We need a sliding rail kit so our 4U server chassis can be pulled out of a rack for service. Techs work on it in the aisle now, and with fixed shelves they have to unrack the whole thing. The chassis is 421 mm wide over its side walls, 700 mm deep and 25 kg loaded, with the weight about in the middle. We drill the chassis sides ourselves for M4 screws on a line at mid-height, so choose the positions along that line.

The racks are four-post, 19 inch to EIA-310: 450 mm opening, hole columns 465.1 mm apart, plain holes, and we pack M5 screws for them. The inner faces of the front and rear posts are anywhere from 700 to 800 mm apart. Stay within the 4U height. The chassis has to come out at least 500 mm and must not drop out when someone yanks it, so allow for 200 N on each side at the end of travel. Then it should lift out of the rack without tools, with no more than 15 N from a finger on each side. Shut, it should stay shut on a floor that slopes 2 degrees, yet open with a pull under 80 N.

It's indoor use, opened a few times a month for ten years, so under 500 times. Keep a pair under 3 kg without the screw bag. Installers mix up left and right, so I'd like that not to matter. We expect 20,000 kits a year. It's a cheap product: people buy it because it came with the chassis, but it can't feel rough.

**Design reasoning**

**Fourteen and a half millimetres a side**

The chassis leaves (450 - 421) / 2 = 14.5 mm on each side, and everything that runs past the post must fit in that. Each side carries 12.5 kg, or 123 N. The worst case is the chassis fully out, with its weight hanging in front of the rack.

A two-member slide is the cheapest that could work. With 600 mm members and 500 mm of travel, only 100 mm stays inside. The weight then hangs about 263 mm in front, so the front edge of the overlap carries 123 x 363 / 100 = 450 N. It would feel loose long before that. I take three members on balls. The middle one runs out 266 mm and the inner one a further 334, which makes 600 mm. At full stroke 321 mm of the middle member is still in the outer one, and 262 mm of the inner is still in the middle.

The section is 42.5 mm high and 12.7 deep. A 1.5 mm bracket behind it brings the total to 14.2, which leaves 0.3 mm for the play of the rack screws. All three members are 1.2 mm DC01 strip, with raceways of 2.3 mm radius for 4.5 mm balls. The legs of the middle member are S-shaped, so one thickness of strip serves the outer balls on one side and the inner balls on the other.

Now the bending. The chassis is balanced 350 mm behind its front, which can stand 113 mm ahead of the slide. At 600 mm out the weight is therefore 363 mm in front of the outer member, and 382 mm from the first outer ball. That is 123 x 382 = 47,000 Nmm. The middle member's section modulus is about 485 mm³, so it sees 97 MPa. I rate the pair at 30 kg, which gives about 116 MPa against the 140 MPa I allow for this soft steel. Members of 2 mm strip would add nearly 1 kg and take the pair to about 3.4 kg, over the limit.

The outer rows have 12 balls a side at 25 mm. Treated as a stiff beam, the front ball carries 123/12 + 123 x 520 x 137.5 / 89,400, or about 110 N. The inner rows have 20 balls a side at 12.5 mm and are loaded less. I leave the raceways unhardened, since 500 openings is very little rolling.

**Stopping, and letting go**

The inner member has to come right out while the balls stay behind. Its balls therefore sit in a folded steel cage with 4.25 mm pockets, too small for a 4.5 mm ball to fall inward. A bridge raised in the middle member's floor stops the cage at the rear and resets it if it has crept. A moulded guide stops it at the front.

The outer balls run in flat acetal strips, and these double as the first stage's stop. At 266 mm, two lugs staked in the middle member press the strips against the turned-in lips at the front of the outer member. Each strip takes 100 N, nearly all of it on the 2.25 x 2.2 mm left on the stop's side of a pocket, or about 20 MPa. A separate stop would have to share the track that the strip already fills.

The second stage stops on a lever riveted into the inner member. Its hook overlaps a post on the front guide by 2.0 mm. A steel latch with its own spring would be stronger but adds pieces, so I mould lever and spring as one in glass-filled nylon. Its arm is 2.5 x 5 mm. A finger on the tail needs about 4 N to move the hook 2 mm. At the stop, 200 N gives 16 MPa of direct stress in the arm, 63 from the sideways offset and 23 from the offset in height. About 100 MPa is close to what this nylon stands when moist, and at the 250 N to which I want to prove the stop it would be nearly 130. The hook's face also leans back 6° so that it can swing clear, which leaves friction to keep it on the post. This is the piece I trust least. If it breaks, the chassis drops, so it must be a steel latch after all, with a hook that holds without friction; its size and spring are to be worked out.

To keep the slide shut, the inner member's legs squeeze a rubber bumper by 0.67 mm a side over the last few millimetres. The same bumper cushions the middle member. A latch would hold harder, but it would be one more thing to release.

**Reaching posts that move**

I could hang the slide straight from the front post and adjust only at the rear. That gives the shortest overhang but needs two different brackets. I use one bracket design at all four corners. It is a channel that lies over the outer member with 0.25 mm a side, so its legs carry the weight, and two M4 screws in slots clamp the length. Each bracket slides 68 mm, which gives 673 to 809 mm between flange faces. At an assumed 1 kN of clamp and a friction of 0.15, the four screws on a rail hold 600 N lengthwise, against the 200 N knock.

The screws thread into collars that stand 1.3 mm proud of the outer member's web, for 2.5 mm of thread. The middle member's floor is raised along its centre and clears them by 0.65 mm. Without that rise the floor would run into them.

The flange has four M5 collars at 22.225 and 50.8 mm either side of its middle, 7.55 mm outside the opening's edge. That is the EIA-310 pattern centred on 4U. The holes are symmetric about the slide's centre line. Turned over, a left rail is a right rail.

**Making and assembling it**

There are 40,000 of each member a year. Roll forming suits long constant sections, but these also need holes, collars, a rear tab and turned-in ends. I put piercing and forming together in progressive dies and zinc plate afterwards. That asks for one thickness throughout and an inside radius of at least 0.6 mm. The brackets and cages come from galvanised strip, also in progressive dies. The strips, guide and lever are injection moulded, the bumper is compression moulded and the rivet is cold headed. Balls and M4 x 4 pan-head screws are bought. ISO 7045 starts at 5 mm for M4, so the screws are a special length; a 5 mm one would touch the middle member.

Assembly goes from the outside in:
1. Grease the balls into the strips, and lay the strips in the outer member.
2. Slide in the middle member and stake its rear lugs.
3. Slide in the filled cage.
4. Set the guide, draw the middle member out and heat stake the pegs from behind.
5. Push on the bumper.
6. Rivet the lever to the inner member, and push that in until it clicks.
7. Fit the brackets and their screws.

**Where it stands against the brief**

- **Post distance, 700 to 800 mm:** met, 673 to 809. The front bracket's setting also moves the slide relative to the chassis. No single front setting serves both 700 and 800, so the chassis needs two sets of threads at least 32 mm apart. Behind 2 mm posts, drill 83, 279 and 613 mm from the chassis front for 700 to 750 mm, and 129, 325 and 659 mm for 750 to 800. These meet the inner member's holes at 21, 217 and 551 mm, with the slide set 60 or 106 mm behind the front flange's face.
- **Side space, hole pattern and 4U height:** met at nominal sizes, with 14.2 mm of 14.5 used and a flange 115 mm high. The side space is tight: in a 450 mm opening the chassis may measure 421.6 mm at most, less the tolerances of slides and brackets, which are still to be added up.
- **Travel of 500 mm:** met, 600.
- **25 kg:** met on bending stress. Dents in the soft raceways over 500 openings are to be tested.
- **200 N at the stop:** not met, as the moulded lever has no margin left. The steel latch is to be tested up to 250 N, greased, with guides that have taken up moisture.
- **Release without tools under 15 N:** not met. The moulded lever needs about 4 N by calculation, but only 4.2 mm is free beside the tail's tip, too little for a finger. The latch's tail must leave room for one, and its force and finger access are to be tested. Both levers must be held at once, so lifting the chassis out is easier with two people.
- **Staying shut at 2 degrees, opening under 80 N:** to be tested. The slope pulls with 25 x 9.81 x sin 2° = 9 N. I estimate 25 N of grip per slide, 50 N for the pair.
- **Under 3 kg:** met, 2.43 kg as modelled, which leaves 0.57 kg for the steel latches and the catches.
- **Left and right alike:** met, though one lever bends up and the other down.
- **Cheap:** not costed. That must be done before release, with the latches and catches included.

One danger remains. Nothing locks the chassis in the open position, so it can be pushed back while someone works on it and crush a hand. Each slide needs a catch that holds both stages out until released by hand, at the cost of more pieces.

The model that follows still has the moulded lever and no catch. The steel latch, its finger room and the catch must all be in before I release it. And smooth running without play depends on grading the balls to each lot of members, so the feel is to be tested.

design.py (build123d, millimetres) builds the pieces and their assembly, and ends with product, the parts list, where each made piece names the folder of its shop programs. Its other words: bodies: what moves as one, the first standing still; joins: how the copies of a body hold; joints: a tree, each at 0 in the pose drawn; stops: copies that meet at the end of a range; couples: gears, screws, belts and cables; order: each copy with the way it comes from, and how far; show: about six seconds of the product at work; stands: false if it is held, hung or bolted down; mounted: what a wall, door or bench holds; set: formed after fitting; limbs: a latch, tab or flap that bends as part of its piece; carries: the load of its use; yearly: how many are made in a year; spec: the ratings, loads, sizes and flows of such a product; tools: tool points with their payload.

FILE: design.py
"""Sliding rack rail kit: two three-member ball slides, each between two slotted rack brackets.

In a rail, x runs back from the outer member's front end, y across its height and z from its back toward the chassis.
"""
from math import cos, degrees, radians, sin

from build123d import *


# Slide section
LENGTH, HEIGHT = 600, 42.5
DEEP = 12.7
T, R = 1.2, 0.6  # strip and its tightest inside radius
BALL, RACE, LIP = 4.5, 2.3, 1.3  # ball, radius of a raceway, flat beyond it
FLANK, SHOULDER = 30, 70  # wrap of a raceway to each side; slope of the outer member's legs
TIP_FLANK = 20  # the inner member's lips wrap less, to clear the cage
RIB, JOGGLE = 13, 45  # the middle member's raised centre clears the screws
flank, shoulder, joggle = radians(FLANK), radians(SHOULDER), radians(JOGGLE)
TIGHT, EASY, ROUND = R + T / 2, T + T / 2, RACE + T / 2  # radii in the middle of the strip
ROOT_Y, ROOT_Z = (TIGHT + ROUND) * cos(flank), TIGHT + (TIGHT + ROUND) * sin(flank)
SEAT = RACE - BALL / 2  # the balls touch the bare raceways, and the zinc preloads them; they are graded to suit each lot
OUTER_ROW_Y = HEIGHT / 2 - T - RACE + SEAT
INNER_ROW_Y = OUTER_ROW_Y + 2 * SEAT - 2 * ROUND * cos(flank)
INNER_ROW_Z = DEEP - T / 2 - ROOT_Z
OUTER_ROW_Z = INNER_ROW_Z - 2 * ROUND * sin(flank)
RIB_Z = OUTER_ROW_Z - ROOT_Z - T / 2 + 2 * EASY * (1 - cos(joggle))
SLOPE = (OUTER_ROW_Z - T / 2 - EASY - (ROUND - EASY) * cos(shoulder)) / sin(shoulder)
OUTER_WEB = OUTER_ROW_Y - SEAT + (ROUND - EASY) * sin(shoulder) - SLOPE * cos(shoulder)
MIDDLE_WEB = OUTER_ROW_Y + SEAT - ROOT_Y - RIB / 2 - 2 * EASY * sin(joggle)
INNER_WEB = INNER_ROW_Y + SEAT - ROOT_Y

# Half sections from the centre line outward: a number is a flat, a pair is a bend (angle, inside radius).
CORNER_RUN = [(90, R), (FLANK, R)]
OUTER_RUN = [OUTER_WEB, (SHOULDER, T), SLOPE, (90 + FLANK - SHOULDER, RACE), LIP]
MIDDLE_RUN = [RIB / 2, (-JOGGLE, T), (JOGGLE, T), MIDDLE_WEB, *CORNER_RUN, (-2 * FLANK, RACE), (2 * FLANK, RACE), LIP]
INNER_RUN = [INNER_WEB, *CORNER_RUN, (-FLANK - TIP_FLANK, RACE), LIP]

# Travel
MIDDLE_TRAVEL = 266
INNER_TRAVEL = LENGTH - MIDDLE_TRAVEL
OUT = 9

# Outer member
HOLE, SLOT, BIG_HOLE = 4.5, 9.5, 6.4  # M4 clearance holes and slots
TONGUES = [(37, -1), (165, 1), (261, 1), (387, 1), (514, 1)]  # big hole, and the way to the tongue's root
TONGUE_W, TONGUE_TIP, TONGUE_ROOT, TONGUE_CUT = 13, 15, 17, 3.6
TONGUE_HOLE, TONGUE_SLOT = 9, 11
OUTER_HOLES, OUTER_SLOTS = [59, 220, 347], [72]
SCREWS, SCREW_D, SCREW_L, COLLAR_H = [9, 125, 472, 578], 4, 4, 1.3  # the screws end flush in tapped M4 collars
STOP_L, STOP_RUN = 8, [(90 - FLANK, R), 1.7]  # the lips' front ends turn in and stop the retainers
TAB_X, TAB_W, TAB_H, REAR_NOTCH = 591, 14.5, 10.2, 21
TAB_NECK, TAB_HEAD = 13.3, 2.5  # the bumper snaps in under the tab's head

# Bumper; the inner member's legs squeeze its lobes, whose friction keeps the slide shut
LOBE_D, LOBE_Y, BUMPER_D, BUMPER_BORE = 8.6, 5.8, 9.2, 4
BUMPER_X = TAB_X + T / 2

# Ball rows
RETAINER_L, RETAINER_T, RETAINER_W, RETAINER_LEDGE = 298, 2.2, 8, 3.4
RETAINER_Y = OUTER_ROW_Y - 0.15  # midway between the members, which keep the strip straight when it is the stop
OUTER_BALLS, OUTER_PITCH, RETAINER_POCKET = 12, 25, 4.7
RETAINER_X = STOP_L + MIDDLE_TRAVEL / 2
INNER_BALLS, INNER_PITCH = 20, 12.5
CAGE_X, CAGE_L, CAGE_T, CAGE_Z, CAGE_H = 189, INNER_BALLS * INNER_PITCH, 0.5, 4.7, 7.4
CAGE_POCKET, CAGE_SEAT = 4.25, 0.85
CAGE_RUN = [INNER_ROW_Y - CAGE_SEAT - 2 * CAGE_T, (90, CAGE_T), CAGE_H - 2 * CAGE_T]

# Middle member
MIDDLE_L = BUMPER_X - BUMPER_D / 2
ACCESS, ACCESS_L, ACCESS_W = [37, 156, 252, 378, 505], 22, 8
LUG_D, LUG_IN, LUG_OUT, LUG_NOTCH = 2.5, 1.5, 5.2, 8.5  # staked from the lip into both ball tracks
LUG_X = RETAINER_X + RETAINER_L + MIDDLE_TRAVEL / 2 + LUG_D / 2
BRIDGE_X, BRIDGE_L, BRIDGE_W, BRIDGE_H = CAGE_X + CAGE_L, 7.8, 4, 1.4  # sets the cage to its place as the slide shuts

# Front guide
GUIDE_NOSE, GUIDE_L, GUIDE_T, GUIDE_H = 1.5, 18, 1.7, 6.8
WING_IN, WING_OUT, WING_LEAD = 11.6, 13.8, 4
POST_IN, POST_OUT, POST_L, POST_H = 6.6, 9, 11.5, 4.7
PEGS, PEG_D, PEG_HOLE, PEG_HEAD, PEG_CORE = [4.5, 14], 4.3, 4.5, 6.1, 1.8

# Inner member; the chassis is screwed on with M4, but not at the hole behind the rivet, which the lever's pad covers
INNER_FRONT, INNER_REAR, INNER_TAB_H = -GUIDE_NOSE - T, 596, 6.3
FORK_L, FORK_W = 7.5, 15
INNER_HOLES = [21, 88, 152, 217, 380, 551, 572]
INNER_CROSS_SLOTS, INNER_SLOTS = [31, 162, 560, 581], [47.5, 178]
RIVET_X, RIVET_D, RIVET_HOLE, RIVET_FLARE = 368, 3.5, 3.6, 5.3
RIVET_HEAD, RIVET_HEAD_H, RIVET_BORE, RIVET_BORE_H = 5.6, 1.1, 2, 1

# Release lever, about its rivet: the long pad is keyed in the inner member, and the arm bends beside the rivet
PAD_FRONT, PAD_REAR, PAD_W, PAD_T, PAD_NOSE = 7.5, 30, 18.4, 2, 5.5
BOSS_T, BOSS_Y, BOSS_REAR, BOSS_LEAD = 3.8, 5, 15, 0.4  # takes the stop's knock from the arm to the rivet, and passes between the posts
ARM_ROOT, ARM_Y, ARM_T, ARM_H, ARM_SLIT = 10, 3.7, 2.5, 5, 1
SLIT_END, ROOT_R = 3.4, 1.4  # the slit widens behind the rivet, so that the arm's root is well rounded
HEEL_X, HEEL_L, HEEL_T = 18, 8, 1.2
HOOK_X = POST_L - GUIDE_NOSE + INNER_TRAVEL - RIVET_X
HOOK_Y, HOOK_RAKE, HOOK_LAND, HOOK_RAMP = 8.6, 0.25, 1.5, 24
TAIL_L, TAIL_BEND, TAIL_Y, TAIL_T = 66, 46, 5.2, 2
DRAFT = 0.5  # of the guide and the lever

# Bracket; its flange mates with a 19 inch post to EIA-310: columns 465.1 apart, opening 450, holes centred on 4U
BRACKET_L, BRACKET_T, BRACKET_R, CHANNEL_W, CHANNEL_H = 251.5, 1.5, 1.2, 46, 10
FLANGE_L, FLANGE_W, FLANGE_NICK, FLARE_X, CORNER = 115, 15.5, 1, 10.5, 2
RACK_HOLES, RACK_OFFSET = [-50.8, -22.225, 22.225, 50.8], (465.1 - 450) / 2
RACK_THREAD, RACK_COLLAR_H = 5, 1.6  # M5
BRACKET_SLOTS = [(50, 122), (142, 241)]
BRACKET_BEND = BRACKET_T + BRACKET_R
NECK = CHANNEL_W / 2 - BRACKET_BEND
LEG_X, RELIEF = 47, 2  # the relief reaches the start of the bend
CHANNEL_RUN = [NECK, (90, BRACKET_R), CHANNEL_H - BRACKET_BEND]
FRONT_FACE, REAR_FACE = -45, 645  # the flanges as set

RATED_KG, STOP_N = 30, 250  # the load on the pair; the pull or knock on one rail's out-stop
RAIL_GAP, RAIL_SHIFT = 144, 5
RAILS = [Location((RAIL_SHIFT, 0, FLANGE_L / 2), (90, 0, 0)), Location((0, 0, FLANGE_L / 2 + RAIL_GAP), (-90, 0, 0))]

UP = (Align.CENTER, Align.CENTER, Align.MIN)
DOWN = (Align.CENTER, Align.CENTER, Align.MAX)


def section(run, t=T):
    """A symmetric strip of thickness t, with the underside of its middle on the sketch's x axis."""
    with BuildSketch() as strip:
        with BuildLine():
            at, way = Vector(0, t / 2), Vector(1, 0)
            for step in run:
                if isinstance(step, tuple):
                    edge = JernArc(at, way, step[1] + t / 2, step[0])
                else:
                    edge = Line(at, at + way * step)
                at, way = edge @ 1, edge % 1
        trace(line_width=t)
        mirror(about=Plane.YZ)
    return strip.sketch


def angle(long, high, t=T, r=R):
    """A strip that comes along the sketch's x axis and turns up, with its outside corner at the origin."""
    with BuildSketch() as strip:
        with BuildLine():
            FilletPolyline((-long, t / 2), (-t / 2, t / 2), (-t / 2, high), radius=r + t / 2)
        trace(line_width=t)
    return strip.sketch


def on_axis(places):
    return Locations(*[(x, 0) for x in places])


def row(length, count, pitch):
    return [length / 2 + (k - (count - 1) / 2) * pitch for k in range(count)]


def make_outer_member():
    with BuildPart() as outer:
        with BuildSketch(Plane.YZ):
            add(section(OUTER_RUN))
        extrude(amount=LENGTH)
        with BuildSketch(Plane.YZ):
            add(section(OUTER_RUN + STOP_RUN))
        extrude(amount=STOP_L)
        with BuildSketch():
            for x, way in TONGUES:
                with Locations(Location((x, 0), 90 - 90 * way)):
                    add(tongue_cut())
                    Circle(BIG_HOLE / 2)
            with on_axis(OUTER_HOLES + [x - way * TONGUE_HOLE for x, way in TONGUES]):
                Circle(HOLE / 2)
            with on_axis(OUTER_SLOTS + [x + way * TONGUE_SLOT for x, way in TONGUES]):
                SlotOverall(SLOT, HOLE)
            with Locations((TAB_X - R - T, 0)):
                Rectangle(LENGTH, REAR_NOTCH, align=(Align.MIN, Align.CENTER))
        extrude(amount=T, mode=Mode.SUBTRACT)
        with BuildSketch(Plane.XZ):
            with Locations((TAB_X + T, 0)):
                add(angle(R + 3 * T, TAB_H))
        extrude(amount=TAB_NECK / 2, both=True)
        with BuildSketch(Plane.YZ.offset(TAB_X)) as head:
            with Locations((0, TAB_H)):
                Rectangle(TAB_W, TAB_HEAD, align=(Align.CENTER, Align.MAX))
            fillet(head.vertices().group_by(Axis.Y)[-1], T)
        extrude(amount=T)
        with on_axis(SCREWS):
            Cylinder((SCREW_D + T) / 2, T + COLLAR_H, align=UP)
            Hole(SCREW_D / 2)
    return outer.part


def tongue_cut():
    """The U that frees a tongue of the outer member's web."""
    y = (TONGUE_W + TONGUE_CUT) / 2
    tip, root = -TONGUE_TIP - TONGUE_CUT / 2, TONGUE_ROOT - TONGUE_CUT / 2
    with BuildSketch() as cut:
        with BuildLine():
            FilletPolyline((root, y), (tip, y), (tip, -y), (root, -y), radius=TONGUE_CUT / 2 + R)
            offset(amount=TONGUE_CUT / 2)
        make_face()
    return cut.sketch


def make_middle_member(staked=True):
    with BuildPart() as middle:
        with BuildSketch(Plane.YZ):
            add(section(MIDDLE_RUN))
        extrude(amount=MIDDLE_L)
        with BuildSketch():
            with on_axis(ACCESS):
                SlotOverall(ACCESS_L, ACCESS_W)
        extrude(amount=T, mode=Mode.SUBTRACT)
        with Locations(*[Location((x, 0, 0), (180, 0, 0)) for x in PEGS]):
            CounterSinkHole(PEG_HOLE / 2, PEG_HEAD / 2, counter_sink_angle=90)
        with Locations((BRIDGE_X, 0, 0)):
            Box(BRIDGE_W, BRIDGE_L, T, align=(Align.MIN, Align.CENTER, Align.MIN), mode=Mode.SUBTRACT)
        with BuildSketch(Plane.YZ.offset(BRIDGE_X)):
            foot, crown = BRIDGE_L / 2, BRIDGE_L / 2 - BRIDGE_H
            Polygon((0, BRIDGE_H), (crown, BRIDGE_H), (foot, 0), (foot, T), (crown, BRIDGE_H + T), (0, BRIDGE_H + T), align=None)
            mirror(about=Plane.YZ)
        extrude(amount=BRIDGE_W)
        if staked:
            for side in (1, -1):
                with Locations(Location((LUG_X, side * (INNER_ROW_Y + LUG_IN), INNER_ROW_Z - RIB_Z), (-90 * side, 0, 0))):
                    Cylinder(LUG_D / 2, LUG_OUT - LUG_IN, align=UP)
                with Locations((LUG_X, side * (INNER_ROW_Y + RACE), INNER_ROW_Z - RIB_Z + LUG_D / 2 + R / 2)):
                    Box(LUG_NOTCH, BALL, BALL, align=UP, mode=Mode.SUBTRACT)
    return middle.part


def make_inner_member():
    with BuildPart() as inner:
        with BuildSketch(Plane.YZ.offset(INNER_FRONT + T + R)):
            add(section(INNER_RUN))
        extrude(amount=INNER_REAR - INNER_FRONT - T - R)
        with BuildSketch(Plane((INNER_FRONT, 0, 0), x_dir=(-1, 0, 0), z_dir=(0, 1, 0))):
            add(angle(R + 2 * T, INNER_TAB_H))
        extrude(amount=INNER_WEB, both=True)
        with BuildSketch():
            with on_axis(INNER_HOLES):
                Circle(HOLE / 2)
            with on_axis(INNER_SLOTS):
                SlotOverall(SLOT, HOLE)
            with on_axis(INNER_CROSS_SLOTS):
                SlotOverall(SLOT, HOLE, rotation=90)
            with on_axis([INNER_REAR]):
                RectangleRounded(2 * FORK_L, FORK_W, CORNER)
        extrude(amount=T, mode=Mode.SUBTRACT)
        with Locations(Location((RIVET_X, 0, 0), (180, 0, 0))):
            CounterSinkHole(RIVET_HOLE / 2, RIVET_FLARE / 2, counter_sink_angle=90)
    return inner.part


def make_ball_cage():
    with BuildPart() as cage:
        with BuildSketch(Plane.YZ):
            add(section(CAGE_RUN, CAGE_T))
        extrude(amount=CAGE_L)
        with BuildSketch(Plane.XZ):
            with Locations(*[(x, INNER_ROW_Z - CAGE_Z) for x in row(CAGE_L, INNER_BALLS, INNER_PITCH)]):
                Circle(CAGE_POCKET / 2)
        extrude(amount=INNER_ROW_Y, both=True, mode=Mode.SUBTRACT)
    return cage.part


def make_ball_retainer():
    with BuildPart() as retainer:
        with BuildSketch():
            with Locations((0, -RETAINER_LEDGE)):
                Rectangle(RETAINER_L, RETAINER_W, align=Align.MIN)
            with on_axis(row(RETAINER_L, OUTER_BALLS, OUTER_PITCH)):
                Circle(RETAINER_POCKET / 2, mode=Mode.SUBTRACT)
        extrude(amount=RETAINER_T / 2, both=True)
    return retainer.part


def make_front_guide(staked=True):
    sink = (PEG_HEAD - PEG_HOLE) / 2
    with BuildPart() as guide:
        with BuildSketch():
            with Locations((-GUIDE_NOSE, 0)):
                Rectangle(GUIDE_NOSE + GUIDE_L, 2 * WING_OUT, align=(Align.MIN, Align.CENTER))
        extrude(amount=GUIDE_T)
        with BuildSketch(Plane.XY.offset(GUIDE_T)):
            Polygon((-GUIDE_NOSE, WING_OUT - T), (WING_LEAD, WING_IN), (GUIDE_L - T, WING_IN), (GUIDE_L, WING_OUT - T),
                    (GUIDE_L, WING_OUT), (-GUIDE_NOSE, WING_OUT), align=None)
            mirror(about=Plane.XZ)
        extrude(amount=GUIDE_H - GUIDE_T, taper=DRAFT)
        with BuildSketch(Plane.XY.offset(GUIDE_T)):
            with Locations((-GUIDE_NOSE, POST_IN), (-GUIDE_NOSE, -POST_OUT)):
                Rectangle(POST_L, POST_OUT - POST_IN, align=Align.MIN)
        extrude(amount=POST_H - GUIDE_T, taper=DRAFT)
        with on_axis(PEGS):
            head = sink * (PEG_HEAD**2 + PEG_HEAD * PEG_HOLE + PEG_HOLE**2) / 3 / PEG_D**2
            Cylinder(PEG_D / 2, T if staked else T - sink + head, align=DOWN)
            Cylinder(PEG_CORE / 2, GUIDE_T, align=UP, mode=Mode.SUBTRACT)
        if staked:
            with Locations(*[(x, 0, -T) for x in PEGS]):
                Cone(PEG_HEAD / 2, PEG_HOLE / 2, sink, align=UP)
    return guide.part


def make_release_lever():
    edge, slit, side = ARM_Y + ARM_T, ARM_Y - ARM_SLIT, PAD_W / 2
    with BuildSketch() as arm:
        Polygon((HEEL_X + HEEL_L, ARM_Y), (HEEL_X + HEEL_L, ARM_Y + HEEL_T), (HEEL_X, edge), (HOOK_X + HOOK_RAMP, edge),
                (HOOK_X + HOOK_LAND, HOOK_Y), (HOOK_X + HOOK_RAKE, HOOK_Y), (HOOK_X, edge), (-TAIL_BEND, edge), (-TAIL_L, TAIL_Y),
                (-TAIL_L, TAIL_Y - TAIL_T), (-TAIL_BEND, ARM_Y), align=None)
        fillet(arm.vertices().group_by(Axis.X)[0], R)
    with BuildPart() as lever:
        with BuildSketch() as plate:
            Polygon((-PAD_FRONT, -side), (PAD_REAR, -side), (PAD_REAR, side), (ARM_ROOT, side), (ARM_ROOT, ARM_Y - SLIT_END),
                    (RIVET_HEAD / 2, slit), (-PAD_FRONT, slit), align=None)
            fillet(plate.vertices().group_by(Axis.X)[0], PAD_NOSE)
            fillet(plate.vertices().group_by(Axis.X)[-1], T)
            add(arm.sketch)
            fillet(plate.vertices().filter_by_position(Axis.X, ARM_ROOT - R, ARM_ROOT + R), ROOT_R)
        extrude(amount=PAD_T)
        with BuildSketch(Plane.XY.offset(PAD_T)):
            with Locations((-PAD_FRONT, -BOSS_Y)):
                Rectangle(PAD_FRONT + BOSS_REAR, BOSS_Y + edge, align=Align.MIN)
            add(plate.sketch_local, mode=Mode.INTERSECT)
        extrude(amount=BOSS_T - PAD_T, taper=DRAFT)
        with BuildSketch(Plane.XY.offset(PAD_T)):
            add(arm.sketch)
        extrude(amount=ARM_H - PAD_T, taper=DRAFT)
        with Locations((0, 0, BOSS_T)):
            CounterSinkHole(RIVET_HOLE / 2, RIVET_HOLE / 2 + BOSS_LEAD, counter_sink_angle=90)
    return lever.part


def make_lever_rivet():
    grip, sink = T + BOSS_T, (RIVET_FLARE - RIVET_HOLE) / 2
    with BuildPart() as rivet:
        with BuildSketch(Plane.XZ) as half:
            Polygon((0, RIVET_BORE_H), (RIVET_BORE / 2, RIVET_BORE_H), (RIVET_BORE / 2 + sink, 0), (RIVET_FLARE / 2, 0),
                    (RIVET_D / 2, (RIVET_FLARE - RIVET_D) / 2), (RIVET_D / 2, grip), (RIVET_HEAD / 2, grip),
                    (RIVET_HEAD / 2, grip + RIVET_HEAD_H), (0, grip + RIVET_HEAD_H), align=None)
            fillet(half.vertices().group_by(Axis.Y)[-1].sort_by(Axis.X)[-1], R / 2)
        revolve(axis=Axis.Z)
    return rivet.part


def make_bumper():
    with BuildPart() as bumper:
        with BuildSketch() as lobes:
            Circle(BUMPER_D / 2)
            with Locations((0, LOBE_Y), (0, -LOBE_Y)):
                Circle(LOBE_D / 2)
            fillet([v for v in lobes.vertices() if 1 < abs(v.Y) < LOBE_Y - 1], T)
            Circle(BUMPER_BORE / 2, mode=Mode.SUBTRACT)
            Rectangle(T, TAB_NECK, mode=Mode.SUBTRACT)
        extrude(amount=TAB_H - T)
        chamfer(bumper.faces().sort_by(Axis.Z)[-1].outer_wire().edges(), R)
        with Locations((0, 0, TAB_H - T)):
            Box(T, TAB_W, TAB_HEAD, align=DOWN, mode=Mode.SUBTRACT)
    return bumper.part


def make_bracket():
    half, heel = FLANGE_L / 2, LEG_X - RELIEF
    with BuildPart() as bracket:
        with BuildSketch() as web:
            Polygon((BRACKET_BEND, 0), (LEG_X, 0), (LEG_X, NECK), (heel, NECK), (heel, half + FLARE_X - heel), (FLARE_X, half),
                    (BRACKET_BEND, half), align=None)
            fillet(web.vertices().group_by(Axis.Y)[-1].sort_by(Axis.X)[-1], 2 * CORNER)
            mirror(about=Plane.XZ)
        extrude(amount=BRACKET_T)
        with BuildSketch(Plane.YZ.offset(LEG_X)):
            add(section(CHANNEL_RUN, BRACKET_T))
        extrude(amount=BRACKET_L - LEG_X)
        fillet(bracket.edges().filter_by(Axis.Y).group_by(Axis.Z)[-1], CORNER)
        with BuildSketch():
            for start, end in BRACKET_SLOTS:
                with on_axis([(start + end) / 2]):
                    SlotOverall(end - start, HOLE)
        extrude(amount=BRACKET_T, mode=Mode.SUBTRACT)
        with BuildSketch(Plane((0, 0, BRACKET_T), x_dir=(-1, 0, 0), z_dir=(0, -1, 0))):
            add(angle(2 * BRACKET_BEND, 2 * BRACKET_BEND, BRACKET_T, BRACKET_R))
        extrude(amount=half - FLANGE_NICK, both=True)
        with BuildSketch(Plane.YZ) as flange:
            with Locations((0, -BRACKET_R)):
                Rectangle(FLANGE_L, FLANGE_W - BRACKET_BEND, align=(Align.CENTER, Align.MAX))
            fillet(flange.vertices().group_by(Axis.Y)[0], CORNER)
        extrude(amount=BRACKET_T)
        with Locations(*[Location((0, y, -RACK_OFFSET), (0, 90, 0)) for y in RACK_HOLES]):
            Cylinder((RACK_THREAD + BRACKET_T) / 2, BRACKET_T + RACK_COLLAR_H, align=UP)
            Hole(RACK_THREAD / 2)
    return bracket.part


def make_ball():
    with BuildPart() as ball:
        Sphere(BALL / 2)
    return ball.part


def make_bracket_screw():
    """ISO 7045 pan head with a cross recess."""
    head_d, head_h, recess_d, recess_w, recess_h = 8, 3.1, 4.4, 1, 2.2
    with BuildPart() as screw:
        with BuildSketch(Plane.XZ):
            with BuildLine():
                Polyline((0, head_h), (0, -SCREW_L), (SCREW_D / 2, -SCREW_L), (SCREW_D / 2, 0), (head_d / 2, 0), (head_d / 2, 1.4))
                TangentArc((0, head_h), (head_d / 2, 1.4), tangent=(1, 0))
            make_face()
        revolve(axis=Axis.Z)
        for plane in (Plane.XZ, Plane.YZ):
            with BuildSketch(plane):
                with Locations((0, head_h)):
                    Trapezoid(recess_d, recess_h, 55, rotation=180, align=(Align.CENTER, Align.MIN))
            extrude(amount=recess_w / 2, both=True, mode=Mode.SUBTRACT)
    return screw.part

if __name__ == "__main__":
    outer, middle, inner = make_outer_member(), make_middle_member(), make_inner_member()
    cage, retainer, ball = make_ball_cage(), make_ball_retainer(), make_ball()
    guide, lever, rivet, bumper = make_front_guide(), make_release_lever(), make_lever_rivet(), make_bumper()
    bracket, screw = make_bracket(), make_bracket_screw()
    inner_at = Location((-OUT, 0, DEEP), (180, 0, 0))
    cage_x = CAGE_X - OUT / 2
    ends = [Location((FRONT_FACE, 0, -BRACKET_T)), Location((REAR_FACE, 0, -BRACKET_T), (0, 0, 180))]
    strips = [Location((RETAINER_X, side * RETAINER_Y, OUTER_ROW_Z), (90, 0, 0)) for side in (1, -1)]
    outer_row = [Location((RETAINER_X + x, side * OUTER_ROW_Y, OUTER_ROW_Z)) for side in (1, -1) for x in row(RETAINER_L, OUTER_BALLS, OUTER_PITCH)]
    inner_row = [Location((cage_x + x, side * INNER_ROW_Y, INNER_ROW_Z)) for side in (1, -1) for x in row(CAGE_L, INNER_BALLS, INNER_PITCH)]
    assembly = Compound(children=[
        *[rail * outer for rail in RAILS],  # Outer member
        *[rail * Location((0, 0, RIB_Z)) * middle for rail in RAILS],  # Middle member
        *[rail * inner_at * inner for rail in RAILS],  # Inner member
        *[rail * strip * retainer for rail in RAILS for strip in strips],  # Ball retainer
        *[rail * Location((cage_x, 0, CAGE_Z)) * cage for rail in RAILS],  # Ball cage
        *[rail * place * ball for rail in RAILS for place in outer_row + inner_row],  # Ball
        *[rail * Location((0, 0, RIB_Z + T)) * guide for rail in RAILS],  # Front guide
        *[rail * inner_at * Location((RIVET_X, 0, T)) * lever for rail in RAILS],  # Release lever
        *[rail * inner_at * Location((RIVET_X, 0, 0)) * rivet for rail in RAILS],  # Lever rivet
        *[rail * Location((BUMPER_X, 0, T)) * bumper for rail in RAILS],  # Bumper
        *[rail * end * bracket for rail in RAILS for end in ends],  # Bracket
        *[rail * Location((x, 0, -BRACKET_T), (180, 0, 0)) * screw for rail in RAILS for x in SCREWS],  # Bracket screw
    ])


def numbered(piece, first, count):
    return [f"{piece}-{first + k + 1}" for k in range(count)]


def spot(rail, *at):
    return list((rail * Location(at)).position)


def slide(name, on, moves, rail, axis, ends, **more):
    joints.append({"name": name, "type": "slide", "on": on, "moves": moves, "at": spot(rail, LENGTH / 2, 0, OUTER_ROW_Z), "axis": axis,
                   "range": ends, **more})


FORWARD, BACK = [-1, 0, 0], [1, 0, 0]
SIDES = ("left", "right")  # as seen from the front of the rack
RELEASE = 4.5  # degrees that a lever bends to clear its post
bodies, joints, stops, couples, limbs, joins, order = {"frame": []}, [], [], [], [], [], []
for k, (side, rail) in enumerate(zip(SIDES, RAILS)):
    outer, middle, inner, cage, guide, lever, rivet, bumper = (f"{piece}-{k + 1}" for piece in (
        "Outer member", "Middle member", "Inner member", "Ball cage", "Front guide", "Release lever", "Lever rivet", "Bumper"))
    strips, brackets, screws = numbered("Ball retainer", 2 * k, 2), numbered("Bracket", 2 * k, 2), numbered("Bracket screw", 4 * k, 4)
    first = 2 * k * (OUTER_BALLS + INNER_BALLS)
    rows = [numbered("Ball", first + n * OUTER_BALLS, OUTER_BALLS) for n in (0, 1)]
    caged = numbered("Ball", first + 2 * OUTER_BALLS, 2 * INNER_BALLS)
    up, face = list(rail.y_axis.direction), list(rail.z_axis.direction)
    down, back = [-v for v in up], [-v for v in face]
    fixed, stage_1, stage_2, release = (f"{side} {name}" for name in ("outer", "middle", "inner", "release"))

    bodies["frame"].append(brackets[0])
    bodies |= {fixed: [outer, bumper, *screws], f"{side} rear bracket": [brackets[1]]}
    for name, on, moves, bracket, pair, seats in (
            (f"{side} front depth", "frame", fixed, brackets[0], screws[:2], [x - FRONT_FACE for x in SCREWS[:2]]),
            (f"{side} rear depth", fixed, f"{side} rear bracket", brackets[1], screws[:1:-1], [REAR_FACE - x for x in SCREWS[:1:-1]])):
        short = max((start - x + SCREW_D / 2, screw) for (start, _), x, screw in zip(BRACKET_SLOTS, seats, pair))
        long = min((end - x - SCREW_D / 2, screw) for (_, end), x, screw in zip(BRACKET_SLOTS, seats, pair))
        slide(name, on, moves, rail, BACK, [short[0], long[0]], holds_by=[pair[0], bracket])
        stops += [{"joint": name, "at": at, "between": [bracket, screw]} for at, screw in (short, long)]

    bodies |= {stage_1: [middle, guide], stage_2: [inner, lever, rivet]}
    slide(stage_1, fixed, stage_1, rail, FORWARD, [0, MIDDLE_TRAVEL])
    slide(stage_2, stage_1, stage_2, rail, FORWARD, [-OUT, INNER_TRAVEL - OUT], comes_out=True)
    stops += [{"joint": stage_1, "at": 0, "between": [middle, bumper]},
              {"joint": stage_1, "at": MIDDLE_TRAVEL, "between": [middle, strips[0]]},
              {"joint": stage_2, "at": -OUT, "between": [inner, guide]},
              {"joint": stage_2, "at": INNER_TRAVEL - OUT, "between": [release, guide]}]
    # The lever's arm bends along its length
    limbs.append({"name": release, "of": lever, "box": [[-TAIL_L - 1, ARM_Y - 0.7 * ARM_SLIT, -1], [ARM_ROOT - 1, PAD_W / 2, ARM_H + 1]],
                  "at": spot(rail, RIVET_X - OUT + ARM_ROOT - 1, -ARM_Y - ARM_T / 2, DEEP - T - ARM_H / 2), "axis": back, "range": [0, RELEASE]})

    outer_x, inner_x = RETAINER_X + row(RETAINER_L, OUTER_BALLS, OUTER_PITCH)[0], CAGE_X - OUT / 2 + INNER_PITCH / 2
    for name, keeper, balls, on, drive, track, runner, at, ends in (
            (f"{side} row 1", strips[0], rows[0], fixed, stage_1, outer, middle, (outer_x, OUTER_ROW_Y, OUTER_ROW_Z), [0, MIDDLE_TRAVEL]),
            (f"{side} row 2", strips[1], rows[1], fixed, stage_1, outer, middle, (outer_x, -OUTER_ROW_Y, OUTER_ROW_Z), [0, MIDDLE_TRAVEL]),
            (f"{side} cage", cage, caged, stage_1, stage_2, middle, inner, (inner_x, INNER_ROW_Y, INNER_ROW_Z), [-OUT, INNER_TRAVEL - OUT])):
        bodies |= {name: [keeper, *balls[1:]], f"{name} ball": balls[:1]}
        slide(name, on, name, rail, FORWARD, [end / 2 for end in ends])
        joints.append({"name": f"{name} ball", "type": "hinge", "on": name, "moves": f"{name} ball", "at": spot(rail, *at),
                       "axis": back if at[1] > 0 else face})
        couples += [{"follows": name, "drive": drive, "ratio": 0.5, "friction": True, "planet": True, "between": [balls[0], track]},
                    {"follows": f"{name} ball", "drive": drive, "ratio": degrees(1 / BALL), "friction": True, "planet": True, "between": [balls[0], runner]}]

    stops.append({"joint": f"{side} cage", "at": -OUT / 2, "between": [cage, middle]})

    joins += [[guide, middle, "stake"], [rivet, inner, "stake"], [bumper, outer, "snap"]]
    # Grease keeps the balls in their pockets until the next member is in. The middle member is drawn out while the guide's
    # pegs are staked from behind, and the lever's ramp rides over its post as the inner member goes in
    order += [
        *[{"group": f"{side} row {n + 1}", "steps": [{"put": [strips[n]]}, {"put": rows[n], "from": up, "travel": 10}]} for n in (0, 1)],
        {"group": f"{side} cage", "steps": [
            {"put": [cage]},
            {"put": caged[:INNER_BALLS], "from": up, "travel": 10},
            {"put": caged[INNER_BALLS:], "from": down, "travel": 10}]},
        {"group": stage_2, "steps": [
            {"put": [inner]},
            {"put": [lever], "from": back, "travel": 15},
            {"put": [rivet], "from": back, "travel": 15}]},
        {"put": [outer], "from": back, "travel": 30},
        *[{"put": [f"@{side} row {n}"], "from": BACK, "travel": LENGTH - RETAINER_X + 10} for n in (1, 2)],
        {"put": [middle], "from": FORWARD, "travel": LENGTH},
        {"put": [f"@{side} cage"], "from": FORWARD, "travel": CAGE_X + CAGE_L + 10},
        {"put": [guide], "from": face, "travel": 20},
        {"put": [bumper], "from": face, "travel": 20},
        {"put": [f"@{stage_2}"], "from": FORWARD, "travel": LENGTH},
        {"put": brackets, "from": back, "travel": 20},
        {"put": screws, "from": back, "travel": 15},
    ]


def both(**moves):
    return {f"{side} {joint.replace('_', ' ')}": value for side in SIDES for joint, value in moves.items()}


product = {
    "name": "Sliding rack rail kit, 800 mm",
    "yearly": 20000,
    "pieces": {
        "Outer member": {"folder": "outer_member", "material": "steel DC01", "finish": "zinc steel"},
        "Middle member": {"folder": "middle_member", "material": "steel DC01", "finish": "zinc steel", "set": True},
        "Inner member": {"folder": "inner_member", "material": "steel DC01", "finish": "zinc steel"},
        "Ball retainer": {"folder": "ball_retainer", "material": "acetal (POM)", "finish": "black plastic"},
        "Ball cage": {"folder": "ball_cage", "material": "galvanised steel DX51D", "finish": "zinc steel"},
        "Ball": {"bought": "BALL 4.5"},
        "Front guide": {"folder": "front_guide", "material": "PA6-GF30", "finish": "black plastic", "set": True},
        "Release lever": {"folder": "release_lever", "material": "PA6-GF30", "finish": "light grey plastic"},
        "Lever rivet": {"folder": "lever_rivet", "material": "cold-heading steel C10C", "finish": "zinc steel", "set": True},
        "Bumper": {"folder": "bumper", "material": "rubber NBR", "finish": "black rubber"},
        "Bracket": {"folder": "bracket", "material": "galvanised steel DX51D", "finish": "galvanised steel"},
        "Bracket screw": {"bought": "ISO7045 M4x4"},
    },
    "bodies": bodies,
    "joins": joins,
    "joints": joints,
    "stops": stops,
    "couples": couples,
    "limbs": limbs,
    "order": order,
    "show": [
        {"move": both(front_depth=60, rear_depth=50), "seconds": 0.8},
        {"move": both(middle=MIDDLE_TRAVEL), "seconds": 1},
        {"move": both(inner=INNER_TRAVEL - OUT), "seconds": 1},
        {"move": both(release=RELEASE), "seconds": 0.4},
        {"move": both(release=0), "seconds": 0.4},
        {"move": both(inner=-OUT), "seconds": 1},
        {"move": both(middle=0), "seconds": 1},
        {"move": both(front_depth=0, rear_depth=0, inner=0), "seconds": 0.8},
    ],
    "stands": False,
    "mounted": ["Bracket-1", "Bracket-3", "Bracket-2", "Bracket-4"],
    "carries": [{"on": numbered("Inner member", 0, 2), "newtons": 10 * RATED_KG}],
    "spec": {
        "mates": [["Bracket-1", "rack 19 rail"]],
        "swap": {"pull": FORWARD, "grip": "Inner member-1", "release": "left release", "tools": False},  # both levers at once
        "rated_kg": RATED_KG,
        "loads": [{"joint": "left inner", "newtons": STOP_N}],
        "grams": 2430,
    },
}
